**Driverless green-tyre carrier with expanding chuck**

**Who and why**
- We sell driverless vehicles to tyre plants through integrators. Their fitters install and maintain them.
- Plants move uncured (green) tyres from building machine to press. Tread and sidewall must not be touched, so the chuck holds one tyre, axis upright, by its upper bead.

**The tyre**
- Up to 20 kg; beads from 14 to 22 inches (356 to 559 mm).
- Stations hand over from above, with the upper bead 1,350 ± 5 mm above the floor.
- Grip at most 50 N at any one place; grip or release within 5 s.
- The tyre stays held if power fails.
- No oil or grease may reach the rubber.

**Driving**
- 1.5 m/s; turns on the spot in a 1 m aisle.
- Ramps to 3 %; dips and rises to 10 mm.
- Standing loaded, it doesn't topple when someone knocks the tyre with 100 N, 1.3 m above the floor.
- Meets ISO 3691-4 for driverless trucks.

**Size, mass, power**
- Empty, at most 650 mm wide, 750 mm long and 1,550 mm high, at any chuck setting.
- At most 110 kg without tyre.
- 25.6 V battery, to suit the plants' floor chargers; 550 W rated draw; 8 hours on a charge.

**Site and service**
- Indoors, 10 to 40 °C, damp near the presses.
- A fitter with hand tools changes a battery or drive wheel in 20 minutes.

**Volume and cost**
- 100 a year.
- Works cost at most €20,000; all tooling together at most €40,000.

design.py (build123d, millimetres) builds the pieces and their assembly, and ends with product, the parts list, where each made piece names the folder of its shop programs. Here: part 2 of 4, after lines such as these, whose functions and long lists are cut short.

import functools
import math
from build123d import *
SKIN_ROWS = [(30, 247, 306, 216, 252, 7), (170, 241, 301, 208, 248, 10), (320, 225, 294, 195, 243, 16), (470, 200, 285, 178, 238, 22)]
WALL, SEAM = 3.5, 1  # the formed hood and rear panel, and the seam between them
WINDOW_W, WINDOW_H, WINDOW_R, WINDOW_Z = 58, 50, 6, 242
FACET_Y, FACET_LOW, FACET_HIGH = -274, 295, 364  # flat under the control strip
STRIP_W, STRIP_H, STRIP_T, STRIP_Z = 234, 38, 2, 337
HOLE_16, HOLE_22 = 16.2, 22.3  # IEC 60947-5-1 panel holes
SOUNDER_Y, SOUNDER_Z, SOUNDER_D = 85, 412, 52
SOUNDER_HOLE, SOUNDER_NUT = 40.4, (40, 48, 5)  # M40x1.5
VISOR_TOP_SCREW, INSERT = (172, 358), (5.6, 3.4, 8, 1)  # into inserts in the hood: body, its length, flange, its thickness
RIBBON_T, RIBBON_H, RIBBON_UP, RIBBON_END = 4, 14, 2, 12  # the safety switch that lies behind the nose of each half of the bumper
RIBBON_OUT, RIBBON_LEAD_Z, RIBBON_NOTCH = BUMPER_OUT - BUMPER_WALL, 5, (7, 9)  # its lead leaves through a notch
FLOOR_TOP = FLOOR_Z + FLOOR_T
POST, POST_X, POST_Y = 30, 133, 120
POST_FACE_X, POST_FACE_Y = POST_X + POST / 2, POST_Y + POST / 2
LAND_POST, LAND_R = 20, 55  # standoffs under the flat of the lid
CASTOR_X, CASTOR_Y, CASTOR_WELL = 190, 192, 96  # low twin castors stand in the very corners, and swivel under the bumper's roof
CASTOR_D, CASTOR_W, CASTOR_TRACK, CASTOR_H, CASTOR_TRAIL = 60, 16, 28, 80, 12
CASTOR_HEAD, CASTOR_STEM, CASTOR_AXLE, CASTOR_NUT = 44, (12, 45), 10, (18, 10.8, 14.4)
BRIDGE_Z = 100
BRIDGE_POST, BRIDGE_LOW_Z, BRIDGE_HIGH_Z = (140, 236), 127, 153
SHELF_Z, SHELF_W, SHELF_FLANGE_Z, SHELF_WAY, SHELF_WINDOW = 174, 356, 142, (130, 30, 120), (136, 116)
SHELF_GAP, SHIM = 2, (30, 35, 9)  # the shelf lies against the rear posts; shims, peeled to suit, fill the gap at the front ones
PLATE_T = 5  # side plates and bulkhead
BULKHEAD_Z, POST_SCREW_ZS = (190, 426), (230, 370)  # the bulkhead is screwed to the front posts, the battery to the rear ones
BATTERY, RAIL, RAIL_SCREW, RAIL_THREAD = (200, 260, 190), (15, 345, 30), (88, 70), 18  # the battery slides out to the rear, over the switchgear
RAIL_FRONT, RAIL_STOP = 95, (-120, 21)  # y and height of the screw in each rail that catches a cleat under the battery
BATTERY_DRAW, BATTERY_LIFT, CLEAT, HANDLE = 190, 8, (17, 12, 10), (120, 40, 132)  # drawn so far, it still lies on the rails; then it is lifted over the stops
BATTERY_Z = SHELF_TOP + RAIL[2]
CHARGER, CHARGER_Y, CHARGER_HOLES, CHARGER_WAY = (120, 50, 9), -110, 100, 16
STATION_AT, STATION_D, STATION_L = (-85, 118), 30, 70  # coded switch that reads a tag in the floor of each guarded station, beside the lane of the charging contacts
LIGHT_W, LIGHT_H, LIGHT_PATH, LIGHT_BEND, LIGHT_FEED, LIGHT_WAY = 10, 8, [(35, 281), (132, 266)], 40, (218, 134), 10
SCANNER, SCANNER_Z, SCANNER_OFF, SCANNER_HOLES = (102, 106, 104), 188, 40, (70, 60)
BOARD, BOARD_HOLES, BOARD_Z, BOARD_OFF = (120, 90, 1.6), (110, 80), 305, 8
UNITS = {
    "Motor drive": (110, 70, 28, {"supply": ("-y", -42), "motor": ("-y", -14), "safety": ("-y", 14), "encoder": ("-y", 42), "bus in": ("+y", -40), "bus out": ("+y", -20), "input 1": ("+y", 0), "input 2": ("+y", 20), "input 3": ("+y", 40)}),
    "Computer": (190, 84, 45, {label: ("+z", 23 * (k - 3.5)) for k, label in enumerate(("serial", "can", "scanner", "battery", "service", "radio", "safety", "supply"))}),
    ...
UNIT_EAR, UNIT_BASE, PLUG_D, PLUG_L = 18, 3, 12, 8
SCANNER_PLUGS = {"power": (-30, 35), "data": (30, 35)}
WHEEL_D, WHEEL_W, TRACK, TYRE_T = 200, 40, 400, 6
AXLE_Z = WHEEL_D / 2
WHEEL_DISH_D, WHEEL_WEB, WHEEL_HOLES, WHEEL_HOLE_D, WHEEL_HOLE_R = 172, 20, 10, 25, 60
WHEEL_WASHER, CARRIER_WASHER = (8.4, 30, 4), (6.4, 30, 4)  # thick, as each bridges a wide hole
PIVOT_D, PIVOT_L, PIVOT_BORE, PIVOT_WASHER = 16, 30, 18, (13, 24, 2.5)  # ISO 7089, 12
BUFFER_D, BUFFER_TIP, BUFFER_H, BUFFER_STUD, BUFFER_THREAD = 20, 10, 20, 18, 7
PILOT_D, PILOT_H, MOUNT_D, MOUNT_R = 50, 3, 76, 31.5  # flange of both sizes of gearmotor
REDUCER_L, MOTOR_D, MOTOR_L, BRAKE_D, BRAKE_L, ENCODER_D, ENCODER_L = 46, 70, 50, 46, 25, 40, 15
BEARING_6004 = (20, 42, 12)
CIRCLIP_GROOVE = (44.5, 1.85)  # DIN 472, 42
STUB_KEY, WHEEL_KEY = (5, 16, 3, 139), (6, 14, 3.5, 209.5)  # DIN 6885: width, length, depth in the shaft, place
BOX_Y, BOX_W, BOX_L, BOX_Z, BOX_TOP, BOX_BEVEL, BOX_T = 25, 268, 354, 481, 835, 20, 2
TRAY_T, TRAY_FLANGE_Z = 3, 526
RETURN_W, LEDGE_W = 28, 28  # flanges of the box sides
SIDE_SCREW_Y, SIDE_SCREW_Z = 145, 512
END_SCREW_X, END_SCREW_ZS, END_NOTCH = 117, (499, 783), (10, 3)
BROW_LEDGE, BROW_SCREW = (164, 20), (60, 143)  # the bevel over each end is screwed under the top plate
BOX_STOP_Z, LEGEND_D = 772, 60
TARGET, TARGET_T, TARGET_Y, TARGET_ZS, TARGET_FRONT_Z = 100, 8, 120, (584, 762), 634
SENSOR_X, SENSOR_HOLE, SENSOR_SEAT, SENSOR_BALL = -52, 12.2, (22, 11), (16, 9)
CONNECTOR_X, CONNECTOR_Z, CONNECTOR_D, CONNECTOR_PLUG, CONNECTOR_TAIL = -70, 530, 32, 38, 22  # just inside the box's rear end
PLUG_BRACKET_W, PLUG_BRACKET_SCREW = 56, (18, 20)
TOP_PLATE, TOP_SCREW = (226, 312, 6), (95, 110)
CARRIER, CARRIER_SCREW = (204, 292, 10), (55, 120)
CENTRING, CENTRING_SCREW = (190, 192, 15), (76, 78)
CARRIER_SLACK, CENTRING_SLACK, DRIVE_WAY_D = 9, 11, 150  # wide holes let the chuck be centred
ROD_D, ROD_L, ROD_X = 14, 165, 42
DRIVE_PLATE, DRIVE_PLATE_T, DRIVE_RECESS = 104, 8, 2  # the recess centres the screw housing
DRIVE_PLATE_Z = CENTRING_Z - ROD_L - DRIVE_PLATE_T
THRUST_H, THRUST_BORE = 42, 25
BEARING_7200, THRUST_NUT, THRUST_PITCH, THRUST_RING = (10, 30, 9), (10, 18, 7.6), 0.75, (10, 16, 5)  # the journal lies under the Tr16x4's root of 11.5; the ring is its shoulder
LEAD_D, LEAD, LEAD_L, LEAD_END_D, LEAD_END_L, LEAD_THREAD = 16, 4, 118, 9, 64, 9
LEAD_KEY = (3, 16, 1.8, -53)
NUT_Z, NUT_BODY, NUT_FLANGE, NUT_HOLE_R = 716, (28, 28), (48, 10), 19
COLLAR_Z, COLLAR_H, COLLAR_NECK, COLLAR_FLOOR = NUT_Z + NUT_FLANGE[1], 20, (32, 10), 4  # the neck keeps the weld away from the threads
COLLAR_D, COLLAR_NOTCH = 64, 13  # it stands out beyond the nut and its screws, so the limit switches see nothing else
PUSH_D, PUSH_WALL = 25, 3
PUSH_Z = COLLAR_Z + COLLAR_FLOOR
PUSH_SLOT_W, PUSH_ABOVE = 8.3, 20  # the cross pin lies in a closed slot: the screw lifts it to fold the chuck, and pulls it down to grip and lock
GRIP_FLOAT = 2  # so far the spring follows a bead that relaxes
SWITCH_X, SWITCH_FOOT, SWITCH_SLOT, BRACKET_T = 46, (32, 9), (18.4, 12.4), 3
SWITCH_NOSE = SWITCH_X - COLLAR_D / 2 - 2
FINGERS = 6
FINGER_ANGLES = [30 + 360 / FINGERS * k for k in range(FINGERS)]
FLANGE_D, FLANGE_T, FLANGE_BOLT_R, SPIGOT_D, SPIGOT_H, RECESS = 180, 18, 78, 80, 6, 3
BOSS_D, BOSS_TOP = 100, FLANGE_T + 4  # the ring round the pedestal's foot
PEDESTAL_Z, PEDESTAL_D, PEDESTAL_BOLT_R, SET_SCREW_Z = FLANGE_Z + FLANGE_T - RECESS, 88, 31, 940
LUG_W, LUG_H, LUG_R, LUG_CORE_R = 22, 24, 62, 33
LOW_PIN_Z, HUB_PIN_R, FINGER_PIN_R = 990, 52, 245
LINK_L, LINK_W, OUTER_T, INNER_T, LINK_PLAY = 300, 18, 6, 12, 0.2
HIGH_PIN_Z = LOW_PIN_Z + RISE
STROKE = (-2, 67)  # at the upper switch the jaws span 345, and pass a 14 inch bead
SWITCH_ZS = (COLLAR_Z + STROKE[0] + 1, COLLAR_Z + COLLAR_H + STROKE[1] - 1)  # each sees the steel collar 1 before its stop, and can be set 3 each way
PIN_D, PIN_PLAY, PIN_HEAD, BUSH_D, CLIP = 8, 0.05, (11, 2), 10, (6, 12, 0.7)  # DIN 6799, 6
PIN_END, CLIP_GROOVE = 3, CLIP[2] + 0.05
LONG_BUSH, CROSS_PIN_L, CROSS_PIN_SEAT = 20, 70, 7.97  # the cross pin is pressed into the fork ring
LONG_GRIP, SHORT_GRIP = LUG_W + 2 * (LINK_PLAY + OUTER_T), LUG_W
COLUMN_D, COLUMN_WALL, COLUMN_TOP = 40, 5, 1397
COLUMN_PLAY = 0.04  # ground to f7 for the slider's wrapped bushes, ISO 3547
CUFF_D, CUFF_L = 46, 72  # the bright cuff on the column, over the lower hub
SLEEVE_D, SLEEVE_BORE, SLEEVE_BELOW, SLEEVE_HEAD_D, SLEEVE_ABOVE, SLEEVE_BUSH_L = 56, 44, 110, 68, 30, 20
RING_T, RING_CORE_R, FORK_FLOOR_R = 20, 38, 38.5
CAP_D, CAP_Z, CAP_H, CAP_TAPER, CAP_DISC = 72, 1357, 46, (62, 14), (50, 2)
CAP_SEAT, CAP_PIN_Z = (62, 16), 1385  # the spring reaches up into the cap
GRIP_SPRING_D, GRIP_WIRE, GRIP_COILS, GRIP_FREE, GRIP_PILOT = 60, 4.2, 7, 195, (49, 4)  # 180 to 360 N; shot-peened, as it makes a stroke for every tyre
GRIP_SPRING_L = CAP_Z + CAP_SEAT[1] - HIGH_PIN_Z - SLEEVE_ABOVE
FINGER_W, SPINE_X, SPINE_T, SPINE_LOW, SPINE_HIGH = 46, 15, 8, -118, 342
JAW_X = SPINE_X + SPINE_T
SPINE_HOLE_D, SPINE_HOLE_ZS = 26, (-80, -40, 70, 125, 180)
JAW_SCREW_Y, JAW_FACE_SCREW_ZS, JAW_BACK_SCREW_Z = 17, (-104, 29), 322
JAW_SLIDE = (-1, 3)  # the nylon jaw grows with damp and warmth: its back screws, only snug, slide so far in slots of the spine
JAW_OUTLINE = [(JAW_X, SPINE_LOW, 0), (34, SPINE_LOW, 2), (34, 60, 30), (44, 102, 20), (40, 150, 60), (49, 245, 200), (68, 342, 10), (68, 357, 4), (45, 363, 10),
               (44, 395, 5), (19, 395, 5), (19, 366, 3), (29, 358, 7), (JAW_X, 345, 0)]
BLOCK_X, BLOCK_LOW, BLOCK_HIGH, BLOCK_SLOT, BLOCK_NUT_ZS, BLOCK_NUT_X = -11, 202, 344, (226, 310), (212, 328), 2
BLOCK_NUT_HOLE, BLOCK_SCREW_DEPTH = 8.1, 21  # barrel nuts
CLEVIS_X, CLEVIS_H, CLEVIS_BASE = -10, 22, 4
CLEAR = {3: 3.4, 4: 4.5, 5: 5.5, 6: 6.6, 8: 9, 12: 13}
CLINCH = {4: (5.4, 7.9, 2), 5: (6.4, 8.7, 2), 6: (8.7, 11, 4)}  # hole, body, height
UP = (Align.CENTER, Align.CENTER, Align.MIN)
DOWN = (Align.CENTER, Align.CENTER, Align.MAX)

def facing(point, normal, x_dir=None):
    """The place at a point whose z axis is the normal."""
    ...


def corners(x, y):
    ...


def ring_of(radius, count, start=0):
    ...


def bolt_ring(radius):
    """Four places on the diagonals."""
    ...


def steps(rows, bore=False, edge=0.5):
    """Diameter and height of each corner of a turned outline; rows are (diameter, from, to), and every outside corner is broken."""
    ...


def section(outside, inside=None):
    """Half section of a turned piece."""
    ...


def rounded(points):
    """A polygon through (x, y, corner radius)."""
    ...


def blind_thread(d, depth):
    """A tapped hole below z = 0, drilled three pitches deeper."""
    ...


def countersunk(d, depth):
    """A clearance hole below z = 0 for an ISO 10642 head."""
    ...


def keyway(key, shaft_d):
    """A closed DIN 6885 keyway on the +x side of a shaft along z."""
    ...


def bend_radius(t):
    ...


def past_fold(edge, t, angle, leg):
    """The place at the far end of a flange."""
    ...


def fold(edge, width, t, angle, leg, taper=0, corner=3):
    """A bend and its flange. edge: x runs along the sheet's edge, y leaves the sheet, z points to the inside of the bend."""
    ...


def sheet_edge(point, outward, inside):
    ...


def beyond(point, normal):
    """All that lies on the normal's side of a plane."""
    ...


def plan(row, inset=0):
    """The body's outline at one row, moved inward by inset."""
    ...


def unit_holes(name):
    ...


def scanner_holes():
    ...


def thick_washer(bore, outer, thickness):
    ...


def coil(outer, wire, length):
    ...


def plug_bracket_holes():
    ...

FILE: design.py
def make_plug_bracket():
    """The connector's flange lies on x = 0."""
    r, height = bend_radius(BRACKET_T), CONNECTOR_Z - BOX_Z - TRAY_T
    root = -BRACKET_T - r
    with BuildPart() as bracket:
        with BuildSketch():
            with Locations((root, 0)):
                Rectangle(PLUG_BRACKET_SCREW[0] + 8 + root, PLUG_BRACKET_W, align=(Align.MAX, Align.CENTER))
            with Locations(*plug_bracket_holes()):
                Circle(CLEAR[4] / 2, mode=Mode.SUBTRACT)
        extrude(amount=BRACKET_T)
        add(fold(sheet_edge((root, 0, BRACKET_T), (1, 0, 0), (0, 0, 1)), PLUG_BRACKET_W, BRACKET_T, 90, height + PLUG_BRACKET_W / 2 + root))
        with Locations(facing((0, 0, height), (1, 0, 0))):
            Hole((CONNECTOR_D + 0.4) / 2)
    return bracket.part


# Sides and ends are drawn from their outer face, z = 0; their y is the height above the floor.
BEVEL_SETBACK = (bend_radius(BOX_T) + BOX_T) * math.tan(math.radians(22.5))
BEVEL_Z = BOX_TOP - BOX_BEVEL - BEVEL_SETBACK
BEVEL_LEG = BOX_BEVEL * math.sqrt(2) - 2 * BEVEL_SETBACK
BEVEL_EDGE = sheet_edge((0, BEVEL_Z, -BOX_T), (0, 1, 0), (0, 0, -1))


def make_box_side():
    half = BOX_L / 2 - 2 * BOX_T - bend_radius(BOX_T)
    high, taper = BEVEL_Z - 5, BOX_BEVEL - 4
    with BuildPart() as side:
        with BuildSketch():
            with Locations((0, (BOX_Z + BEVEL_Z) / 2)):
                Rectangle(2 * half, BEVEL_Z - BOX_Z)
            with Locations((0, BOX_STOP_Z)):
                Circle(HOLE_22 / 2, mode=Mode.SUBTRACT)
            with Locations((SIDE_SCREW_Y, SIDE_SCREW_Z), (-SIDE_SCREW_Y, SIDE_SCREW_Z)):
                Circle(CLEAR[6] / 2, mode=Mode.SUBTRACT)
            with Locations((half, high), (-half, high)):  # bend reliefs
                Rectangle(2 * BOX_T, 10, align=(Align.CENTER, Align.MIN), mode=Mode.SUBTRACT)
        extrude(amount=-BOX_T)
        for k in (1, -1):  # returns that carry the ends
            add(fold(sheet_edge((k * half, (BOX_Z + high) / 2, -BOX_T), (k, 0, 0), (0, 0, -1)), high - BOX_Z, BOX_T, 90, RETURN_W - BOX_T - bend_radius(BOX_T)))
        add(fold(BEVEL_EDGE, 2 * (half - BOX_T), BOX_T, 45, BEVEL_LEG, taper, 0))
        add(fold(past_fold(BEVEL_EDGE, BOX_T, 45, BEVEL_LEG), 2 * (half - BOX_T - taper), BOX_T, 45, LEDGE_W))
        with Locations(*[facing((0, z, END_SCREW_X - BOX_W / 2), (1, 0, 0)) for z in END_SCREW_ZS]):
            Hole(CLINCH[5][0] / 2)
        with Locations(*[facing((k * TOP_SCREW[1], BOX_TOP, TOP_SCREW[0] - BOX_W / 2), (0, 1, 0)) for k in (1, -1)]):
            Hole(CLINCH[6][0] / 2, 2 * BOX_T)
    return side.part


def make_box_end():
    half, top = BOX_W / 2 - 1, BOX_TOP - BOX_BEVEL - SEAM
    with BuildPart() as end:
        with BuildSketch():
            with Locations((0, BOX_Z)):
                RectangleRounded(2 * half, top - BOX_Z, 2, align=(Align.CENTER, Align.MIN))
            with Locations(*[(k * END_SCREW_X, z) for k in (1, -1) for z in END_SCREW_ZS]):
                Circle(CLEAR[5] / 2, mode=Mode.SUBTRACT)
            with Locations((0, top)):  # it is prised off here
                Rectangle(*END_NOTCH, align=(Align.CENTER, Align.MAX), mode=Mode.SUBTRACT)
        extrude(amount=-BOX_T)
    return end.part


# A brow is drawn from the inner face of its bevel; its y runs up the slope.
BROW = past_fold(BEVEL_EDGE, BOX_T, 45, 0)
SENSOR_PLACE = Pos(-SENSOR_X, BEVEL_LEG / 2, -BOX_T) * Rot(180, 0, 0)


def box_brow(sensor):
    with BuildPart() as brow:
        with BuildSketch():
            low = BOX_W / 2 - BOX_T
            high = low - BEVEL_LEG / math.sqrt(2)
            Polygon((-low, 0), (low, 0), (high, BEVEL_LEG), (-high, BEVEL_LEG), align=None)
        extrude(amount=-BOX_T)
        add(fold(Pos(0, BEVEL_LEG), BROW_LEDGE[0], BOX_T, 45, BROW_LEDGE[1]))
        with Locations(*[BROW.inverse() * facing((k * BROW_SCREW[0], BOX_TOP, BROW_SCREW[1] - BOX_L / 2), (0, 1, 0)) for k in (1, -1)]):
            Hole(CLEAR[4] / 2, 2 * BOX_T)
        if sensor:
            with Locations(SENSOR_PLACE):
                Hole(SENSOR_HOLE / 2, 2 * BOX_T)
    return brow.part


def make_front_brow():
    return box_brow(False)


def make_rear_brow():
    return box_brow(True)


def make_target():
    with BuildPart() as target:
        with BuildSketch():
            RectangleRounded(TARGET, TARGET, 3)
        extrude(amount=TARGET_T)
    return target.part


def stack_plate(size, holes, sunk=None):
    """One of the four plates under the chuck."""
    with BuildPart() as plate:
        with BuildSketch():
            RectangleRounded(*size[:2], 5)
            for places, d in holes:
                with Locations(*places):
                    Circle(d / 2, mode=Mode.SUBTRACT)
        extrude(amount=size[2])
        if sunk:
            with Locations(*[(x, y, size[2]) for x, y in sunk[0]]):
                add(countersunk(sunk[1], size[2]), mode=Mode.SUBTRACT)
    return plate.part


def make_top_plate():
    return stack_plate(TOP_PLATE, [([(0, 0)], DRIVE_WAY_D), (corners(*CARRIER_SCREW), 6), (corners(*BROW_SCREW), 4)], (corners(*TOP_SCREW), 6))


def make_carrier_plate():
    return stack_plate(CARRIER, [([(0, 0)], DRIVE_WAY_D), (corners(*CARRIER_SCREW), CARRIER_SLACK), (corners(*CENTRING_SCREW), 8)])


def make_carrier_washer():
    return thick_washer(*CARRIER_WASHER)


def make_centring_plate():
    return stack_plate(CENTRING, [([(0, 0)], SPIGOT_D + 0.5), (corners(*CENTRING_SCREW), CENTRING_SLACK), (ring_of(FLANGE_BOLT_R, 12), 6)], (corners(ROD_X, ROD_X), 8))


# ---------------------------------------------------------------- chuck drive


ROD_OUTSIDE, ROD_THREAD = steps([(ROD_D, 0, ROD_L)]), 18


def make_tie_rod():
    with BuildPart() as rod:
        revolve(section(ROD_OUTSIDE), Axis.Z)
        with Locations(Pos(0, 0, ROD_L), Rot(180, 0, 0)):
            add(blind_thread(8, ROD_THREAD), mode=Mode.SUBTRACT)
    return rod.part


DRIVE_RECESS_D = MOUNT_D + 0.1


def make_drive_plate():
    holes = [([(0, 0)], THRUST_BORE), (corners(ROD_X, ROD_X), CLEAR[8]), (bolt_ring(MOUNT_R), CLEAR[6]), (corners(*SWITCH_FOOT)[::2], 4)]
    with BuildPart() as plate:
        add(stack_plate((DRIVE_PLATE, DRIVE_PLATE, DRIVE_PLATE_T), holes))
        Cylinder(DRIVE_RECESS_D / 2, DRIVE_RECESS, align=UP, mode=Mode.SUBTRACT)
    return plate.part


THRUST_OUTSIDE = steps([(MOUNT_D, -THRUST_H, 0)])
THRUST_INSIDE = steps([(PILOT_D, -THRUST_H, PILOT_H + 0.5 - THRUST_H), (THRUST_BORE, PILOT_H + 0.5 - THRUST_H, -2 * BEARING_7200[2]), (BEARING_7200[1], -2 * BEARING_7200[2], 0)], bore=True)


def make_screw_housing():
    with BuildPart() as housing:
        revolve(section(THRUST_OUTSIDE, THRUST_INSIDE), Axis.Z)
        with Locations(*bolt_ring(MOUNT_R)):
            Hole(CLEAR[6] / 2)
    return housing.part


COLLAR_TOP = COLLAR_H + COLLAR_NECK[1]
COLLAR_OUTSIDE = steps([(COLLAR_D, 0, COLLAR_H), (COLLAR_NECK[0], COLLAR_H, COLLAR_TOP)])
COLLAR_INSIDE = steps([(LEAD_D + 3, 0, COLLAR_FLOOR), (PUSH_D + 0.2, COLLAR_FLOOR, COLLAR_TOP)], bore=True)


def make_nut_collar():
    with BuildPart() as collar:
        revolve(section(COLLAR_OUTSIDE, COLLAR_INSIDE), Axis.Z)
        with Locations(*bolt_ring(NUT_HOLE_R)):
            Hole(5 / 2)
        with Locations(*bolt_ring(MOUNT_R)):  # the motor's screws and their driver pass here
            Hole(COLLAR_NOTCH / 2)
    return collar.part


PUSH_L = round(HIGH_PIN_Z) + PUSH_ABOVE - PUSH_Z


def push_slot():
    """The slot of the cross pin; x is the height on the tube."""
    with BuildSketch() as slot:
        with Locations((HIGH_PIN_Z - PIN_D / 2 - PUSH_Z, 0)):
            SlotOverall(PIN_D + GRIP_FLOAT, PUSH_SLOT_W, align=(Align.MIN, Align.CENTER))
    return slot.sketch


def make_push_tube():
    with BuildPart() as tube:
        Cylinder(PUSH_D / 2, PUSH_L, align=UP)
        Hole(PUSH_D / 2 - PUSH_WALL)
        extrude(Plane.ZY * push_slot(), PUSH_D, both=True, mode=Mode.SUBTRACT)
    return tube.part


def make_switch_bracket():
    r, base = bend_radius(BRACKET_T), DRIVE_PLATE_Z + DRIVE_PLATE_T
    with BuildPart() as bracket:
        with BuildSketch():
            with Locations((SWITCH_X - r, 0)):
                Rectangle(SWITCH_X - r - SWITCH_FOOT[0] + 7, 32, align=(Align.MAX, Align.CENTER))
            with Locations(*corners(*SWITCH_FOOT)[::2]):
                Circle(CLEAR[4] / 2, mode=Mode.SUBTRACT)
        extrude(amount=BRACKET_T)
        add(fold(sheet_edge((SWITCH_X - r, 0, BRACKET_T), (1, 0, 0), (0, 0, 1)), 32, BRACKET_T, 90, SWITCH_ZS[1] + 16 - base - BRACKET_T - r))
        with BuildSketch(Plane.YZ.offset(SWITCH_X)):
            with Locations(*[(0, z - base) for z in SWITCH_ZS]):
                SlotOverall(*SWITCH_SLOT, rotation=90)
        extrude(amount=BRACKET_T, mode=Mode.SUBTRACT)
    return bracket.part


# ---------------------------------------------------------------- chuck

FLANGE_OUTSIDE = steps([(SPIGOT_D, -SPIGOT_H, 0), (FLANGE_D, 0, FLANGE_T), (BOSS_D, FLANGE_T, BOSS_TOP)], edge=1)
FLANGE_INSIDE = steps([(PUSH_D + 3, -SPIGOT_H, FLANGE_T - RECESS), (PEDESTAL_D + 0.1, FLANGE_T - RECESS, BOSS_TOP)], bore=True)
FLANGE_COUNTERBORE = (11, 5)


def make_chuck_flange():
    with BuildPart() as flange:
        revolve(section(FLANGE_OUTSIDE, FLANGE_INSIDE), Axis.Z)
        with Locations(*[(x, y, FLANGE_T) for x, y in ring_of(FLANGE_BOLT_R, 12)]):
            CounterBoreHole(CLEAR[6] / 2, FLANGE_COUNTERBORE[0] / 2, FLANGE_COUNTERBORE[1])
        with Locations(*[facing((x, y, -SPIGOT_H), (0, 0, -1)) for x, y in ring_of(PEDESTAL_BOLT_R, FINGERS, FINGER_ANGLES[0])]):
            add(countersunk(6, FLANGE_T + SPIGOT_H), mode=Mode.SUBTRACT)
    return flange.part


def star(core_r, fork=False):
    """A hub's outline with one lug or fork for each finger."""
    with BuildSketch() as outline:
        Circle(core_r)
        with PolarLocations(LUG_R / 2 + 10, FINGERS, FINGER_ANGLES[0]):
            Rectangle(LUG_R, LUG_W)
        Circle(LUG_R, mode=Mode.INTERSECT)
        fillet([v for v in outline.vertices() if abs(math.hypot(v.X, v.Y) - core_r) < 0.01], 4.2)
        if fork:
            with PolarLocations(FORK_FLOOR_R + LUG_R / 2, FINGERS, FINGER_ANGLES[0]):
                RectangleRounded(LUG_R, INNER_T + 2 * LINK_PLAY, 4.2, mode=Mode.SUBTRACT)
    return outline.sketch


def hub_pin_places(z):
    return [Rot(0, 0, a) * facing((HUB_PIN_R, 0, z), (0, 1, 0)) for a in FINGER_ANGLES]


LUG_Z = LOW_PIN_Z - LUG_H / 2 - PEDESTAL_Z
PEDESTAL_OUTSIDE = [(PEDESTAL_D - 2, 0), (PEDESTAL_D, 1), (PEDESTAL_D, LUG_Z), (2 * LUG_R, LUG_Z), (2 * LUG_R, LUG_Z + LUG_H)]
PEDESTAL_INSIDE = steps([(COLUMN_D, 0, LUG_Z + LUG_H)], bore=True, edge=1)


def make_pedestal():
    with BuildPart() as pedestal:
        revolve(section(PEDESTAL_OUTSIDE, PEDESTAL_INSIDE), Axis.Z)
        extrude(Pos(0, 0, LUG_Z) * waste_of(star(LUG_CORE_R)), LUG_H, dir=(0, 0, 1), mode=Mode.SUBTRACT)
        with Locations(*hub_pin_places(LOW_PIN_Z - PEDESTAL_Z)):
            Cylinder(BUSH_D / 2, LUG_W + 2, mode=Mode.SUBTRACT)
        with Locations(*[facing((x, y, 0), (0, 0, -1)) for x, y in ring_of(PEDESTAL_BOLT_R, FINGERS, FINGER_ANGLES[0])]):
            add(blind_thread(6, 16), mode=Mode.SUBTRACT)
        with Locations(facing((0, 0, SET_SCREW_Z - PEDESTAL_Z), (1, 0, 0))):
            Hole(8 / 2)  # set screws
    return pedestal.part


def waste_of(outline):
    with BuildSketch() as waste:
        Circle(LUG_R + 5)
        add(outline, mode=Mode.SUBTRACT)
    return waste.sketch


COLUMN_L = COLUMN_TOP - PEDESTAL_Z
COLUMN_SLOT = (PIN_D + 0.2, STROKE[1] - STROKE[0] + PIN_D, HIGH_PIN_Z + sum(STROKE) / 2 - PEDESTAL_Z)
DOG = (5.5, 4)  # ISO 4028, M8


def make_column():
    slot_w, slot_l, slot_z = COLUMN_SLOT
    with BuildPart() as column:
        Cylinder((COLUMN_D - COLUMN_PLAY) / 2, COLUMN_L, align=UP)
        Hole(COLUMN_D / 2 - COLUMN_WALL)
        with BuildSketch(Plane.YZ):  # the cross pin runs here, and stops at both ends
            with Locations((0, slot_z)):
                SlotOverall(slot_l, slot_w, rotation=90)
            with Locations((0, CAP_PIN_Z - PEDESTAL_Z)):
                Circle(PIN_D / 2)
            with Locations((0, SET_SCREW_Z - PEDESTAL_Z)):  # the set screws' dog points
                Circle((DOG[0] + 0.1) / 2)
        extrude(amount=COLUMN_D, both=True, mode=Mode.SUBTRACT)
    return column.part


CUFF_OUTSIDE, CUFF_INSIDE = steps([(CUFF_D, 0, CUFF_L)]), steps([(COLUMN_D + 0.1, 0, CUFF_L)], bore=True)


def make_column_cuff():
    with BuildPart() as cuff:
        revolve(section(CUFF_OUTSIDE, CUFF_INSIDE), Axis.Z)
    return cuff.part


SLEEVE_OUTSIDE = steps([(SLEEVE_D - 1, -SLEEVE_BELOW, -RING_T / 2 - 2), (SLEEVE_D - 0.04, -RING_T / 2 - 2, RING_T / 2), (SLEEVE_HEAD_D, RING_T / 2, SLEEVE_ABOVE), (GRIP_PILOT[0], SLEEVE_ABOVE, SLEEVE_ABOVE + GRIP_PILOT[1])])
SLEEVE_TOP, SLEEVE_HOLE = SLEEVE_ABOVE + GRIP_PILOT[1], PIN_D + 0.2  # the ring turns freely on the sleeve until the cross pin finds this hole
SLEEVE_SEATS = (SLEEVE_BUSH_L + 1 - SLEEVE_BELOW, SLEEVE_TOP - SLEEVE_BUSH_L - 1)
SLEEVE_INSIDE = steps([(SLEEVE_BORE, -SLEEVE_BELOW, SLEEVE_SEATS[0]), (COLUMN_D + 1.5, *SLEEVE_SEATS), (SLEEVE_BORE, SLEEVE_SEATS[1], SLEEVE_TOP)], bore=True)


def make_hub_sleeve():
    with BuildPart() as sleeve:
        revolve(section(SLEEVE_OUTSIDE, SLEEVE_INSIDE), Axis.Z)
        with Locations(Rot(0, 90, 0)):
            Hole(SLEEVE_HOLE / 2)
    return sleeve.part


def make_fork_ring():
    with BuildPart() as ring:
        extrude(star(RING_CORE_R, fork=True), RING_T / 2, both=True)
        Hole(SLEEVE_D / 2)
        chamfer(ring.edges().filter_by(GeomType.CIRCLE).filter_by(lambda e: abs(e.radius - SLEEVE_D / 2) < 0.01), 0.5)
        with Locations(*hub_pin_places(0)):
            Cylinder(PIN_D / 2, LUG_W + 2, mode=Mode.SUBTRACT)
        with Locations(Rot(0, 90, 0)):
            Hole(CROSS_PIN_SEAT / 2)
    return ring.part


CAP_OUTSIDE = [*steps([(CAP_D, 0, CAP_H)], edge=1)[:-2], (CAP_D, CAP_H - CAP_TAPER[1]), *[(d, CAP_H - CAP_DISC[1]) for d in (CAP_TAPER[0], CAP_DISC[0])], *steps([(CAP_DISC[0], 0, CAP_H)])[-2:]]
CAP_VENT = 12
CAP_INSIDE = [*steps([(CAP_SEAT[0], 0, CAP_SEAT[1]), (COLUMN_D + 0.06, CAP_SEAT[1], CAP_H)], bore=True)[:-2], (COLUMN_D + 0.06, COLUMN_TOP - CAP_Z), (CAP_VENT, COLUMN_TOP - CAP_Z), (CAP_VENT, CAP_H)]


def make_cap():
    with BuildPart() as cap:
        revolve(section(CAP_OUTSIDE, CAP_INSIDE), Axis.Z)
        with Locations(facing((0, 0, CAP_PIN_Z - CAP_Z), (1, 0, 0))):
            Hole(PIN_D / 2)
    return cap.part


def make_grip_spring():
    return coil(GRIP_SPRING_D, GRIP_WIRE, GRIP_SPRING_L)


def link(thickness, bore):
    with BuildPart() as bar:
        with BuildSketch():
            SlotCenterToCenter(LINK_L, LINK_W)
            with GridLocations(LINK_L / 2, 0, 3, 1):
                Circle(bore / 2, mode=Mode.SUBTRACT)
        extrude(amount=thickness)
    return bar.part


def make_outer_link():
    return link(OUTER_T, PIN_D)


def make_inner_link():
    return link(INNER_T, BUSH_D)


def pin_outline(grip, head=True):
    """The grip begins at z = 0."""
    shank = PIN_D - PIN_PLAY
    return steps([(PIN_HEAD[0], -PIN_HEAD[1], 0), (shank, 0, grip + PIN_END)] if head else [(shank, -PIN_END, grip + PIN_END)], edge=0.4)


def pin(grip, head=True):
    with BuildPart() as body:
        revolve(section(pin_outline(grip, head)), Axis.Z)
        for z in [grip + LINK_PLAY] + [-LINK_PLAY - CLIP_GROOVE] * (not head):
            with BuildSketch(Plane.XY.offset(z)):
                Circle(PIN_D)
                Circle(CLIP[0] / 2, mode=Mode.SUBTRACT)
            extrude(amount=CLIP_GROOVE, mode=Mode.SUBTRACT)
    return body.part


def make_lug_pin():
    """A head wouldn't pass the next finger's link, so it has a clip at each end."""
    return pin(LONG_GRIP, head=False)


def make_long_pin():
    return pin(LONG_GRIP)


def make_short_pin():
    return pin(SHORT_GRIP)


def jaw_slots():
    """The slots of the jaw's back screws; y is the finger's height."""
    with BuildSketch() as slots:
        with Locations(*[(k * JAW_SCREW_Y, JAW_BACK_SCREW_Z + sum(JAW_SLIDE) / 2) for k in (1, -1)]):
            SlotCenterToCenter(JAW_SLIDE[1] - JAW_SLIDE[0], CLEAR[4], rotation=90)
    return slots.sketch


def make_spine():
    """Drawn flat: y is the finger's height, z its outward way from the inner face."""
    with BuildPart() as spine:
        with BuildSketch():
            with Locations((0, (SPINE_LOW + SPINE_HIGH) / 2)):
                RectangleRounded(FINGER_W, SPINE_HIGH - SPINE_LOW, 2)
            with Locations(*[(0, z) for z in SPINE_HOLE_ZS]):
                Circle(SPINE_HOLE_D / 2, mode=Mode.SUBTRACT)
            with Locations(*[(k * JAW_SCREW_Y, z) for k in (1, -1) for z in (0, *JAW_FACE_SCREW_ZS)]):
                Circle(4 / 2, mode=Mode.SUBTRACT)
        extrude(amount=SPINE_T)
        extrude(jaw_slots(), SPINE_T, mode=Mode.SUBTRACT)
        with Locations(*[(0, z, SPINE_T) for z in BLOCK_NUT_ZS]):
            add(countersunk(4, SPINE_T), mode=Mode.SUBTRACT)
    return spine.part


def make_jaw():
    """Drawn on its side: x outward, y up."""
    face = JAW_OUTLINE[1][0]
    with BuildPart() as jaw:
        extrude(rounded(JAW_OUTLINE), FINGER_W / 2, both=True)
        for k in (1, -1):
            with Locations(*[facing((face, z, k * JAW_SCREW_Y), (1, 0, 0)) for z in JAW_FACE_SCREW_ZS]):
                add(countersunk(4, face - JAW_X), mode=Mode.SUBTRACT)
            with Locations(facing((JAW_X, JAW_BACK_SCREW_Z, k * JAW_SCREW_Y), (-1, 0, 0))):
                add(blind_thread(4, 14), mode=Mode.SUBTRACT)
    return jaw.part


def make_slot_block():
    """Drawn on its side: x outward, y up."""
    with BuildPart() as block:
        with BuildSketch():
            add(rounded([(BLOCK_X, BLOCK_LOW, 6), (SPINE_X, BLOCK_LOW, 0), (SPINE_X, BLOCK_HIGH, 2), (BLOCK_X, BLOCK_HIGH, 9)]))
            SlotCenterPoint((0, sum(BLOCK_SLOT) / 2), (0, BLOCK_SLOT[1]), PIN_D + 0.1, mode=Mode.SUBTRACT)
            with Locations(*[(BLOCK_NUT_X, z) for z in BLOCK_NUT_ZS]):
                Circle(BLOCK_NUT_HOLE / 2, mode=Mode.SUBTRACT)
        extrude(amount=LUG_W / 2, both=True)
        with Locations(*[facing((SPINE_X, z, 0), (1, 0, 0)) for z in BLOCK_NUT_ZS]):
            Cylinder(CLEAR[4] / 2, BLOCK_SCREW_DEPTH, align=DOWN, mode=Mode.SUBTRACT)
    return block.part


def make_clevis():
    back, gap = SPINE_X - CLEVIS_BASE, INNER_T / 2 + LINK_PLAY
    half = [(back + 1, gap, 2.6), (CLEVIS_X, gap, 0), (CLEVIS_X, LUG_W / 2, 1), (back, LUG_W / 2, 2.6), (back, FINGER_W / 2, 1), (SPINE_X, FINGER_W / 2, 0)]
    with BuildPart() as clevis:
        extrude(rounded(half + [(x, -y, r) for x, y, r in half[::-1]]), CLEVIS_H / 2, both=True)
        with Locations(Rot(90, 0, 0)):
            Hole(PIN_D / 2)
        with Locations(*[facing((SPINE_X, k * JAW_SCREW_Y, 0), (1, 0, 0)) for k in (1, -1)]):
            Hole(CLEAR[4] / 2)
    return clevis.part


# ---------------------------------------------------------------- bought parts


def shank(d, length):
    with BuildPart() as body:
        Cylinder(d / 2, length, align=DOWN)
        chamfer(body.edges().sort_by(Axis.Z)[0], min(0.12 * d, 0.6))
    return body.part


def hex_socket(across, top, depth):
    with BuildPart() as socket:
        with BuildSketch(Plane.XY.offset(top)):
            RegularPolygon(across / 2, 6, major_radius=False)
        extrude(amount=-depth)
    return socket.part


def make_cap_screw(d, length):
    head = {3: 5.5, 4: 7, 5: 8.5, 6: 10, 8: 13}[d]
    with BuildPart() as screw:
        Cylinder(head / 2, d, align=UP)
        chamfer(screw.edges().sort_by(Axis.Z)[-1], 0.08 * d)
        add(shank(d, length))
        add(hex_socket(0.8 * d, d, 0.55 * d), mode=Mode.SUBTRACT)
    return screw.part


def make_button_screw(d, length):
    head, height = {4: 7.6, 5: 9.5, 6: 10.5, 8: 14}[d], 0.55 * d
    with BuildPart() as screw:
        Cylinder(head / 2, height, align=UP)
        fillet(screw.edges().sort_by(Axis.Z)[-1], 0.8 * height)
        add(shank(d, length))
        add(hex_socket(0.55 * d, height, 0.6 * height), mode=Mode.SUBTRACT)
    return screw.part


def make_sunk_screw(d, length):
    with BuildPart() as screw:
        Cone(d / 2, 1.12 * d, 0.62 * d, align=DOWN)
        add(shank(d, length))
        add(hex_socket(0.62 * d, 0, 0.44 * d), mode=Mode.SUBTRACT)
    return screw.part


def make_set_screw(d, length):
    with BuildPart() as screw:
        Cylinder(d / 2, length - DOG[1], align=DOWN)
        add(shank(DOG[0], length))
        add(hex_socket(d / 2, 0, d / 2), mode=Mode.SUBTRACT)
    return screw.part


def make_nut(d, across, height):
    with BuildPart() as nut:
        add(hex_socket(across, height, height))
        Hole(d / 2)
    return nut.part


def make_lock_nut(d, across, hexagon, height):
    with BuildPart() as nut:
        add(make_nut(d, across, hexagon))
        Cylinder(0.47 * across, height, align=UP)
        Hole(d / 2)
    return nut.part


def make_shim():
    """It hangs on its screw, which passes the origin; its y is up."""
    width, height, slot = SHIM
    with BuildPart() as shim:
        with BuildSketch():
            with Locations((0, SHELF_FLANGE_Z - BRIDGE_HIGH_Z)):
                RectangleRounded(width, height, 2, align=(Align.CENTER, Align.MIN))
            with Locations((0, CLEAR[6] / 2 - height / 2)):
                SlotOverall(height, slot, rotation=90, mode=Mode.SUBTRACT)
        extrude(amount=SHELF_GAP)
    return shim.part


def make_ring_nut(d, outer, height):
    with BuildPart() as nut:
        Cylinder(outer / 2, height, align=UP)
        Hole(d / 2)
        with PolarLocations(outer / 2, 4):
            Box(3, 4, height, align=UP, mode=Mode.SUBTRACT)
    return nut.part


def make_cable_bush(width, depth, length=0):
    """Pushed into a round hole, or into a slot of that length; its flange lies on z = 0."""
    with BuildPart() as bush:  # without the ribs that grip the hole
        for grow, amount, mode in ((0, -depth, Mode.ADD), (3, 1.2, Mode.ADD), (-3, -depth, Mode.SUBTRACT), (-3, 1.2, Mode.SUBTRACT)):
            with BuildSketch():
                SlotOverall(length + grow, width + grow, rotation=90) if length else Circle((width + grow) / 2)
            extrude(amount=amount, mode=mode)
    return bush.part


def make_ring(bore, outer, height, edge=0.3):
    """A washer, bush or bearing ring standing on z = 0."""
    with BuildPart() as ring:
        Cylinder(outer / 2, height, align=UP)
        Hole(bore / 2)
        if edge:
            chamfer(ring.edges().filter_by(GeomType.CIRCLE), edge)
    return ring.part


def make_bush(bore, outer, length):
    """As pressed in, with its running play."""
    return make_ring(bore + 0.02 + bore / 500, outer, length)

def make_bearing_inner(size):
    bore, outer, width = size
    return make_ring(bore, bore + 0.32 * (outer - bore), width, 0.5)


def make_bearing_outer(size):
    bore, outer, width = size
    with BuildPart() as ring:
        add(make_ring(outer - 0.32 * (outer - bore), outer, width, 0.5))
        with Locations((0, 0, 0.5)):  # balls and seals
            add(make_ring(bore + 0.32 * (outer - bore) + 0.2, outer - 1, width - 1, 0))
    return ring.part


def make_flanged_bush():
    with BuildPart() as bush:
        with Locations((0, 0, -11)):
            add(make_ring(PIVOT_D + 0.06, PIVOT_BORE, 11.5))
        add(make_ring(PIVOT_D + 0.06, 24, 1, 0))
    return bush.part


def make_shoulder_screw():
    with BuildPart() as screw:
        revolve(section(steps([(12, -18, -4), (9.6, -4, 0), (PIVOT_D, 0, PIVOT_L), (24, PIVOT_L, PIVOT_L + 10)])), Axis.Z)
        add(hex_socket(8, PIVOT_L + 10, 6.6), mode=Mode.SUBTRACT)
    return screw.part


def make_circlip():
    with BuildPart() as clip:
        with BuildSketch():
            Circle(CIRCLIP_GROOVE[0] / 2)
            Circle(CIRCLIP_GROOVE[0] / 2 - 4.1, mode=Mode.SUBTRACT)
            Rectangle(7, 30, align=(Align.CENTER, Align.MAX), mode=Mode.SUBTRACT)
        extrude(amount=1.75)
    return clip.part


def make_e_clip():
    groove, outer, thickness = CLIP
    with BuildPart() as clip:
        with BuildSketch():
            Circle(outer / 2)
            Circle(groove / 2, mode=Mode.SUBTRACT)
            Rectangle(outer, 0.88 * groove, align=(Align.MIN, Align.CENTER), mode=Mode.SUBTRACT)
        extrude(amount=thickness)
    return clip.part


def make_key(key):
    with BuildPart() as body:
        with BuildSketch():
            SlotOverall(key[1], key[0])
        extrude(amount=key[0])
    return body.part


def make_spring_pin(length):
    with BuildPart() as body:
        revolve(section(steps([(PIN_D, 0, length)], edge=0.8), [(PIN_D - 3, 0), (PIN_D - 3, length)]), Axis.Z)
        Box(PIN_D, 0.8, length, align=(Align.MIN, Align.CENTER, Align.MIN), mode=Mode.SUBTRACT)
    return body.part


def make_dowel(d, length):
    with BuildPart() as dowel:
        revolve(section(steps([(d, 0, length)], edge=d / 10)), Axis.Z)
    return dowel.part


def make_insert():
    """Its flange lies on z = 0."""
    body, length, flange, thickness = INSERT
    with BuildPart() as insert:  # without its knurl
        revolve(section([(flange, -thickness), (flange, 0), (body, 0), (body, length)], [(4, -thickness), (4, length)]), Axis.Z)
    return insert.part


def make_barrel_nut():
    with BuildPart() as nut:
        Cylinder(8 / 2, LUG_W)
        with Locations(Rot(0, 90, 0)):
            Hole(4 / 2)
        with Locations((0, 0, LUG_W / 2)):
            Box(8, 1, 2.4, mode=Mode.SUBTRACT)
    return nut.part


def make_clinch_nut(d):
    hole, outer, height = CLINCH[d]
    with BuildPart() as nut:
        Cylinder(outer / 2, height, align=UP)
        Cylinder(hole / 2, 0.9, align=DOWN)
        Hole(d / 2)
    return nut.part


def make_standoff(d, length, stud):
    with BuildPart() as standoff:
        add(hex_socket({3: 5.5, 5: 8, 6: 10}[d], length, length))
        add(shank(d, stud))
        with Locations((0, 0, length)):
            Cylinder(d / 2, 2 * d, align=DOWN, mode=Mode.SUBTRACT)
    return standoff.part


def make_stud_buffer():
    with BuildPart() as buffer:
        revolve(section([(BUFFER_D, 0), (BUFFER_D, 4), (BUFFER_TIP, BUFFER_H)]), Axis.Z)
        add(shank(6, BUFFER_STUD))
    return buffer.part


def make_tapped_buffer():
    with BuildPart() as buffer:
        Cylinder(BUFFER_D / 2, BUFFER_H, align=UP)
        Cylinder(6 / 2, BUFFER_THREAD, align=UP, mode=Mode.SUBTRACT)
    return buffer.part


def make_castor_plate():
    """King pin, upper race and stem."""
    with BuildPart() as plate:
        revolve(section(steps([(14, -14.5, -12), (10, -12, -6.6), (CASTOR_HEAD, -6.6, 0), (CASTOR_STEM[0], 0, CASTOR_STEM[1])])), Axis.Z)
        add(hex_socket(6, CASTOR_STEM[1], 6), mode=Mode.SUBTRACT)  # a key holds the stem while its nut is tightened
    return plate.part


def make_castor_fork():
    """One leg between the two wheels, which trail at -y."""
    crown, axle, leg, width = -17, CASTOR_D / 2 - CASTOR_H, CASTOR_TRACK - CASTOR_W - 2, CASTOR_TRACK + CASTOR_W
    with BuildPart() as fork:
        revolve(section([(CASTOR_HEAD, crown), (CASTOR_HEAD, -6.7)], [(14.4, crown), (14.4, -11.9), (10.2, -11.9), (10.2, -6.7)]), Axis.Z)  # lower race
        with BuildSketch(Plane.YZ):
            add(rounded([(20, crown, 0), (-20, crown, 0), (-CASTOR_TRAIL - 11, axle - 11, 9), (10 - CASTOR_TRAIL, axle - 11, 9)]))
        extrude(amount=leg / 2, both=True)
        with Locations(facing((0, -CASTOR_TRAIL, axle), (1, 0, 0))):  # axle, with a shoulder and a head for each wheel
            Cylinder(CASTOR_AXLE / 2, width)
            Cylinder(8, leg + 1.8)
            with Locations((0, 0, width / 2 - 1), (0, 0, 1 - width / 2)):
                Cylinder(8, 2)
    return fork.part


def make_castor_wheel():
    with BuildPart() as wheel:
        Cylinder(CASTOR_D / 2, CASTOR_W)
        fillet(wheel.edges().filter_by(GeomType.CIRCLE), 3)
        with Locations((0, 0, CASTOR_W / 2)):
            Cylinder(0.33 * CASTOR_D, 2.1, align=DOWN, mode=Mode.SUBTRACT)
        Hole(CASTOR_AXLE / 2 + 0.1)
    return wheel.part


def make_wheel():
    """The drive wheel's core: bore H7, with a DIN 6885 keyway."""
    bore, dish = BEARING_6004[0], WHEEL_W - WHEEL_WEB
    with BuildPart() as wheel:
        revolve(section([(WHEEL_D - 2 * TYRE_T, z) for z in (0, WHEEL_W)], steps([(WHEEL_DISH_D, 0, dish), (bore + 0.04, dish, WHEEL_W)], bore=True)), Axis.Z)
        Box(bore / 2 + 2.8, WHEEL_KEY[0], WHEEL_W, align=(Align.MIN, Align.CENTER, Align.MIN), mode=Mode.SUBTRACT)
        with PolarLocations(WHEEL_HOLE_R, WHEEL_HOLES):
            Hole(WHEEL_HOLE_D / 2)
    return wheel.part


def make_tyre():
    """Its tread, cast on the blasted and primed core by the wheel's maker."""
    with BuildPart() as tyre:
        revolve(section(steps([(WHEEL_D, 1, WHEEL_W - 1)], edge=3), [(WHEEL_D - 2 * TYRE_T, z) for z in (1, WHEEL_W - 1)]), Axis.Z)
    return tyre.part


# Gearmotors: the flange's face lies on z = 0, and the unit hangs below it.


def make_reducer():
    with BuildPart() as case:
        revolve(section(steps([(MOUNT_D, -REDUCER_L, -REDUCER_L + 6), (MOTOR_D, -REDUCER_L + 6, -16), (MOUNT_D, -16, 0), (PILOT_D - 0.04, 0, PILOT_H)]),
                        [(30.2, -REDUCER_L), (30.2, -16.1), (42.2, -16.1), (42.2, -3.9), (30.2, -3.9), (30.2, PILOT_H)]), Axis.Z)
        with Locations(*bolt_ring(MOUNT_R)):
            Cylinder(6 / 2, 15, align=DOWN, mode=Mode.SUBTRACT)
    return case.part


def make_reducer_output(bore, key):
    with BuildPart() as output:
        revolve(section([(30, -34), (30, -16), (42, -16), (42, -4), (30, -4), (30, PILOT_H - 1)]), Axis.Z)
        with Locations((0, 0, -26)):
            Cylinder(bore / 2, 30, align=UP, mode=Mode.SUBTRACT)
            Box(bore / 2 + key[0] - key[2] + 0.3, key[0], 30, align=(Align.MIN, Align.CENTER, Align.MIN), mode=Mode.SUBTRACT)
    return output.part


def make_motor_stator():
    with BuildPart() as stator:
        with Locations((0, 0, -REDUCER_L)):
            Cylinder(MOTOR_D / 2, MOTOR_L, align=DOWN)
        chamfer(stator.edges().sort_by(Axis.Z)[0], 2)
        with Locations(facing((MOTOR_D / 2 - 2, 0, -REDUCER_L - MOTOR_L / 2), (1, 0, 0))):  # power socket
            Cylinder(8, PLUG_L + 2, align=UP)
        with Locations((0, 0, -REDUCER_L - MOTOR_L / 2)):
            Cylinder(20.4, MOTOR_L - 18, mode=Mode.SUBTRACT)
        Hole(8.1 / 2)
    return stator.part


def make_motor_rotor(tail):
    with BuildPart() as rotor:
        with Locations((0, 0, -34.5)):
            Cylinder(8 / 2, REDUCER_L + MOTOR_L + tail - 34.5, align=DOWN)
            Cylinder(12 / 2, 10, align=DOWN)  # sun wheel
        with Locations((0, 0, -REDUCER_L - MOTOR_L / 2)):
            Cylinder(20, MOTOR_L - 20)  # magnets
    return rotor.part


def make_motor_brake(length=BRAKE_L, socket=True):
    """Without a socket, it is fed through the motor's."""
    with BuildPart() as brake:
        revolve(section(steps([(BRAKE_D, -length, -8), (BRAKE_D - 6, -8, -3), (BRAKE_D, -3, 0)]), [(8.2, -length), (8.2, 0)]), Axis.Z)
        if socket:
            with Locations(facing((BRAKE_D / 2 - 2, 0, -length / 2 - 2), (1, 0, 0))):
                Cylinder(PLUG_D / 2, PLUG_L + 2, align=UP)
    return brake.part


def make_motor_encoder(sockets=(0,)):
    with BuildPart() as encoder:
        Cylinder(ENCODER_D / 2, ENCODER_L, align=DOWN)
        with Locations(*[facing((ENCODER_D / 2 - 6, y, -ENCODER_L / 2), (1, 0, 0)) for y in sockets]):
            Cylinder(PLUG_D / 2, PLUG_L + 6, align=UP)
        Cylinder(8.2 / 2, ENCODER_L - 4, align=DOWN, mode=Mode.SUBTRACT)
    return encoder.part


def make_lead_screw():
    journal, shoulder = 2 * BEARING_7200[2] + LEAD_THREAD, THRUST_RING[2]
    with BuildPart() as screw:
        revolve(section(steps([(LEAD_END_D, -LEAD_END_L, -journal), (BEARING_7200[0], -journal, shoulder), (LEAD_D, shoulder, LEAD_L)])), Axis.Z)
        add(keyway(LEAD_KEY, LEAD_END_D), mode=Mode.SUBTRACT)
    return screw.part


def make_lead_nut():
    with BuildPart() as nut:
        Cylinder(NUT_FLANGE[0] / 2, NUT_FLANGE[1], align=UP)
        Cylinder(NUT_BODY[0] / 2, NUT_BODY[1], align=DOWN)
        Hole(LEAD_D / 2 + 0.1)
        with Locations(*bolt_ring(NUT_HOLE_R)):
            Hole(CLEAR[5] / 2)
    return nut.part


def make_limit_switch():
    """M12 inductive switch; its face looks to +z."""
    with BuildPart() as switch:
        revolve(section(steps([(9, -26, -20), (12, -20, SWITCH_NOSE)])), Axis.Z)
    return switch.part


def unit_plugs(name):
    """Each plug's place on an electrical unit; z points out of the plug."""
    length, width, height, plugs = UNITS[name]
    mid = UNIT_BASE + height / 2
    sides = {"+x": lambda s, up=0: ((length / 2, s, mid + up), (1, 0, 0)), "-x": lambda s, up=0: ((-length / 2, s, mid + up), (-1, 0, 0)), "+y": lambda s: ((s, width / 2, mid), (0, 1, 0)),
             "-y": lambda s: ((s, -width / 2, mid), (0, -1, 0)), "+z": lambda s, across=0: ((s, across, UNIT_BASE + height), (0, 0, 1))}
    return {label: facing(*sides[side](*where)) for label, (side, *where) in plugs.items()}


def make_unit(name, fins=0):
    length, width, height, _ = UNITS[name]
    with BuildPart() as unit:
        with BuildSketch():
            RectangleRounded(length + UNIT_EAR + 10, min(width, 40), 4)
            with Locations(*unit_holes(name)):
                Circle(CLEAR[4] / 2, mode=Mode.SUBTRACT)
        extrude(amount=UNIT_BASE)
        with BuildSketch():
            RectangleRounded(length, width, 3)
        extrude(amount=UNIT_BASE + height)
        if fins:
            with Locations((0, 0, UNIT_BASE + height)):
                with GridLocations(length / (fins + 1), 0, fins, 1):
                    Box(3, width, 8, mode=Mode.SUBTRACT)
        with Locations(*[place * Pos(0, 0, -5) for place in unit_plugs(name).values()]):
            Box(PLUG_D, PLUG_D, PLUG_L + 5, align=UP)
    return unit.part


BATTERY_PLUGS = {"plus": (-30, 50), "minus": (56, 50), "data": (13, 50)}


def make_battery():
    """A rack module: the back of its front plate lies on y = 0."""
    with BuildPart() as battery:
        Box(*BATTERY, align=(Align.CENTER, Align.MIN, Align.MIN))
        fillet(battery.edges().filter_by(Axis.Z).group_by(Axis.Y)[-1], 6)
        with BuildSketch(Plane.XZ):
            RectangleRounded(2 * POST_X + 20, BATTERY[2], 4, align=(Align.CENTER, Align.MIN))
            with Locations(*[(k * POST_X, z - BATTERY_Z) for k in (1, -1) for z in POST_SCREW_ZS]):
                Circle(CLEAR[5] / 2, mode=Mode.SUBTRACT)
        extrude(amount=UNIT_BASE)
        with Locations(*[facing((x, -UNIT_BASE, z), (0, -1, 0)) for x, z in BATTERY_PLUGS.values()]):
            Cylinder(10, PLUG_L, align=UP)
        cleat_x, cleat_y = RAIL_SCREW[0] - RAIL[0] / 2 - 1 - CLEAT[0] / 2, POST_FACE_Y + RAIL_STOP[0] + 5 + BATTERY_DRAW
        with Locations((cleat_x, cleat_y), (-cleat_x, cleat_y)):  # cleats that run between the rails
            Box(*CLEAT, align=(Align.CENTER, Align.MIN, Align.MAX))
        width, reach, height = HANDLE
        with BuildSketch(Plane.XY.offset(height)):
            RectangleRounded(width, 2 * reach, 14)
            RectangleRounded(width - 16, 2 * reach - 16, 6, mode=Mode.SUBTRACT)
            Rectangle(width, reach, align=(Align.CENTER, Align.MIN), mode=Mode.SUBTRACT)
        extrude(amount=6, both=True)
    return battery.part


def make_charge_block():
    with BuildPart() as block:
        Box(*CHARGER, align=DOWN)
        chamfer(block.edges().group_by(Axis.Z)[0], 3)
        with Locations((CHARGER_HOLES / 2, 0), (-CHARGER_HOLES / 2, 0)):
            Cylinder(6 / 2, CHARGER[2] - 1, align=DOWN, mode=Mode.SUBTRACT)
    return block.part


def make_charge_pad():
    with BuildPart() as pad:
        with BuildSketch():
            RectangleRounded(40, 36, 5)
        extrude(amount=-2)
    return pad.part


def make_floor_light():
    """Side-bending LED strip, laid from the plate's end round a castor's well to its side, with the block where its lead leaves."""
    with BuildPart() as light:
        with BuildSketch():
            with BuildLine() as way:
                FilletPolyline(*LIGHT_PATH, (LIGHT_PATH[-1][0], LIGHT_FEED[1]), LIGHT_FEED, radius=LIGHT_BEND)
            SlotArc(way.wire(), LIGHT_W)
            with Locations((LIGHT_FEED[0] + 6, LIGHT_FEED[1])):
                Rectangle(28, 14)
        extrude(amount=LIGHT_H / 2, both=True)
    return light.part


def make_bumper_switch():
    """Ribbon switch as it lies in its groove."""
    with BuildPart() as ribbon:
        with BuildSketch(Plane.XY.offset(RIBBON_UP)):
            add(plan(SKIN_ROWS[0], 0.05 - RIBBON_OUT))
            add(plan(SKIN_ROWS[0], RIBBON_T - 0.05 - RIBBON_OUT), mode=Mode.SUBTRACT)
        extrude(amount=RIBBON_H)
        add(beyond((0, RIBBON_END, 0), (0, -1, 0)), mode=Mode.SUBTRACT)
    return ribbon.part


def make_station_switch():
    """A barrel threaded from end to end; its face lies on z = 0 and looks down."""
    with BuildPart() as switch:
        revolve(section(steps([(STATION_D, 0, STATION_L), (PLUG_D, STATION_L, STATION_L + PLUG_L)])), Axis.Z)
    return switch.part


def make_scanner():
    """It hangs upside down: its back lies on y = 0, the optics below z = 0."""
    width, depth, height = SCANNER
    with BuildPart() as scanner:
        Box(width, depth, height, align=(Align.CENTER, Align.MIN, Align.MIN))
        fillet(scanner.edges().filter_by(Axis.Z).group_by(Axis.Y)[-1], 22)
        with Locations((0, depth, WINDOW_Z - SCANNER_Z)):  # display
            Box(26, 3, 22, mode=Mode.SUBTRACT)
        with Locations(*[facing((x, 0, z - SCANNER_Z), (0, -1, 0)) for x, z in scanner_holes()]):
            Cylinder(5 / 2, 10, align=DOWN, mode=Mode.SUBTRACT)
        with Locations(*[(x, y, height) for x, y in SCANNER_PLUGS.values()]):
            Cylinder(8, PLUG_L, align=UP)
    return scanner.part


def make_scanner_optics():
    with BuildPart() as optics:
        revolve(section([(66, -48), (72, -44), (94, -4), (94, 0)]), Axis.Z)
    return optics.part


# Panel devices: the panel's face lies on z = 0.


def make_device(d, head, height, depth, well=0):
    with BuildPart() as body:
        revolve(section(steps([(d - 2, -depth, -16), (d, -16, 0), (head, 0, height)], edge=0.6)), Axis.Z)
        if well:
            with Locations((0, 0, height)):
                Cylinder(well / 2, 4, align=DOWN, mode=Mode.SUBTRACT)
    return body.part


def make_button_cap():
    with BuildPart() as cap:
        Cylinder(13 / 2, 4.6, align=UP)
        fillet(cap.edges().sort_by(Axis.Z)[-1], 0.8)
    return cap.part


def make_switch_key():
    with BuildPart() as key:
        Cylinder(13 / 2, 4, align=UP)
        with BuildSketch(Plane.YZ):
            with Locations((0, 12)):
                RectangleRounded(16, 18, 4)
        extrude(amount=1.2, both=True)
    return key.part


def make_stop_head():
    with BuildPart() as head:
        revolve(section([(16, 0), (16, 7), (29, 8), (29, 18)]), Axis.Z)
        fillet(head.edges().sort_by(Axis.Z)[-1], 6)
    return head.part


def make_legend(length, width):
    with BuildPart() as legend:
        with BuildSketch():
            SlotOverall(length, width) if length > width else Circle(width / 2)
            Circle(HOLE_22 / 2, mode=Mode.SUBTRACT)
        extrude(amount=1)
    return legend.part


def make_sounder():
    with BuildPart() as sounder:
        revolve(section([(SOUNDER_NUT[0], -24), (SOUNDER_NUT[0], 0), (SOUNDER_D, 0), (SOUNDER_D, 1.5), (SOUNDER_D - 4, 3)]), Axis.Z)
        with Locations(*[(x, y, 3) for r, n in ((8, 6), (17, 12)) for x, y in ring_of(r, n)]):
            Cylinder(2, 4, mode=Mode.SUBTRACT)
    return sounder.part


def make_sensor_seat():
    (d, height), (ball, centre) = SENSOR_SEAT, SENSOR_BALL
    with BuildPart() as seat:
        revolve(section([(12, -22), (12, 0), (d, 0), (d, height)]), Axis.Z)
        fillet(seat.edges().sort_by(Axis.Z)[-1], 2.5)
        with Locations((0, 0, centre)):
            Sphere(ball / 2 + 0.05, mode=Mode.SUBTRACT)
    return seat.part


def make_tyre_sensor():
    """The ball head, which its seat clamps; it looks along +z."""
    with BuildPart() as head:
        Sphere(SENSOR_BALL[0] / 2)
        Cylinder(4, SENSOR_BALL[0] / 2 + 0.5, align=UP)  # lens
    return head.part


def make_connector():
    """Round harness connector, mated: the socket's flange lies on z = 0, and the plug hangs below it."""
    with BuildPart() as connector:
        revolve(section(steps([(CONNECTOR_D + 6, -CONNECTOR_PLUG, -6), (CONNECTOR_D + 10, -6, 0), (CONNECTOR_D, 0, CONNECTOR_TAIL)])), Axis.Z)
    return connector.part


# ---------------------------------------------------------------- where every copy lies

# Every screw goes in with medium threadlocker, except those of covers, panels and battery, and those in plastic.
SCREWS = {
    "Post screw": ("ISO7380", 6, 20), "Deck screw": ("ISO10642", 8, 25), "Charger screw": ("ISO7380", 6, 14), "Bridge screw": ("ISO4762", 6, 12),
    "Bridge post screw": ("ISO4762", 6, 20), "Shelf screw": ("ISO4762", 6, 45), "Brow screw": ("ISO7380", 4, 6), "Battery screw": ("ISO4762", 5, 12),
    "Rail screw": ("ISO4762", 6, 20), "Floor buffer screw": ("ISO7380", 6, 14), "Shelf buffer screw": ("ISO7380", 6, 10), "Panel screw": ("ISO7380", 4, 8),
    "Side plate screw": ("ISO4762", 5, 12), "Bulkhead screw": ("ISO4762", 5, 12), "Scanner screw": ("ISO7380", 5, 12), "Stay screw": ("ISO4762", 6, 12),
    "Switchgear screw": ("ISO4762", 4, 8), "Right plate screw": ("ISO4762", 4, 8), "Left plate screw": ("ISO4762", 4, 8), "Computer screw": ("ISO4762", 4, 8),
    "Board screw": ("ISO4762", 3, 6), "Hub screw": ("ISO4762", 6, 45), "Wheel screw": ("ISO7380", 8, 16), "Cover screw": ("ISO7380", 4, 8),
    "Top cover screw": ("ISO7380", 5, 12), "Foot bolt": ("ISO4762", 8, 55), "Box drive screw": ("ISO4762", 4, 8), "Box side screw": ("ISO7380", 6, 10),
    "Box end screw": ("ISO7380", 5, 12), "Top plate screw": ("ISO10642", 6, 12), "Carrier screw": ("ISO7380", 6, 20), "Centring screw": ("ISO7380", 8, 25),
    "Rod top screw": ("ISO10642", 8, 30), "Rod foot screw": ("ISO4762", 8, 20), "Chuck motor screw": ("ISO4762", 6, 60), "Lead nut screw": ("ISO4762", 5, 20),
    "Bracket screw": ("ISO4762", 4, 8), "Flange screw": ("ISO4762", 6, 25), "Pedestal screw": ("ISO10642", 6, 35), "Column set screw": ("ISO4028", 8, 25),
    "Block screw": ("ISO10642", 4, 25), "Jaw face screw": ("ISO10642", 4, 16), "Jaw back screw": ("ISO4762", 4, 20), "Clevis screw": ("ISO4762", 4, 10),
    "Battery stop": ("ISO4762", 6, 12), "Visor screw": ("ISO7380", 4, 12), "Visor top screw": ("ISO7380", 4, 8), "Plug bracket screw": ("ISO4762", 4, 8),
}
WASHER = (8.4, 30, 1.5)
STANDOFFS = {"Bridge standoff": (6, BRIDGE_Z - FLOOR_TOP, 8), "Cover standoff": (5, LAND_POST, 8), "Scanner standoff": (5, SCANNER_OFF, 8), "Board standoff": (3, BOARD_OFF, 6)}
HEAD_16, HEAD_22, LEGEND_T = 5, 4, 1  # heights of the panel devices' collars
DEVICE_DEPTH, STOP_DEPTH = 30, 36
CLIP_PLAY = LINK_PLAY + 0.02
SCANNER_Y = POST_FACE_Y + PLATE_T + SCANNER_OFF
FLIP = Rot(180, 0, 0)
SIDES = (1, -1)  # right, left
AXLES = [facing((0, 0, AXLE_Z), (k, 0, 0), (0, 1, 0)) for k in SIDES]
RIGHT_PLATE, LEFT_PLATE = [facing((k * POST_FACE_X, 0, 0), (k, 0, 0), (0, k, 0)) for k in SIDES]
BULKHEAD = facing((0, POST_FACE_Y, 0), (0, 1, 0), (-1, 0, 0))
BRIDGES = [Pos(0, 0, BRIDGE_Z), Location((0, 0, BRIDGE_Z), (0, 0, 180))]
STRIP = facing((0, FACET_Y, STRIP_Z), (0, -1, 0), (1, 0, 0))
COLUMN = Pos(0, BOX_Y, 0)
BOX_SIDES = [COLUMN * facing((k * BOX_W / 2, 0, 0), (k, 0, 0), (0, k, 0)) for k in SIDES]
BOX_FRONT, BOX_REAR = [COLUMN * facing((0, k * BOX_L / 2, 0), (0, k, 0), (-k, 0, 0)) for k in SIDES]
RAYS = [COLUMN * Rot(0, 0, a) for a in FINGER_ANGLES]
CROSSING = ((HUB_PIN_R + FINGER_PIN_R) / 2, (LOW_PIN_Z + HIGH_PIN_Z) / 2)
CASTORS = [(x, y) for y in (CASTOR_Y, -CASTOR_Y) for x in (CASTOR_X, -CASTOR_X)]


def each(frames, *places):
    """The places in every one of the frames."""
    return [frame * place for frame in frames for place in places]


def level(points, z):
    return [Pos(x, y, z) for x, y in points]


def under(points, z):
    return [Pos(x, y, z) * FLIP for x, y in points]


def unit_screws(*units):
    return [place * Pos(x, y, UNIT_BASE) for name, place in units for x, y in unit_holes(name)]


def key_place(key, shaft_d):
    return facing((shaft_d / 2 - key[2], 0, key[3]), (1, 0, 0), (0, 0, 1))
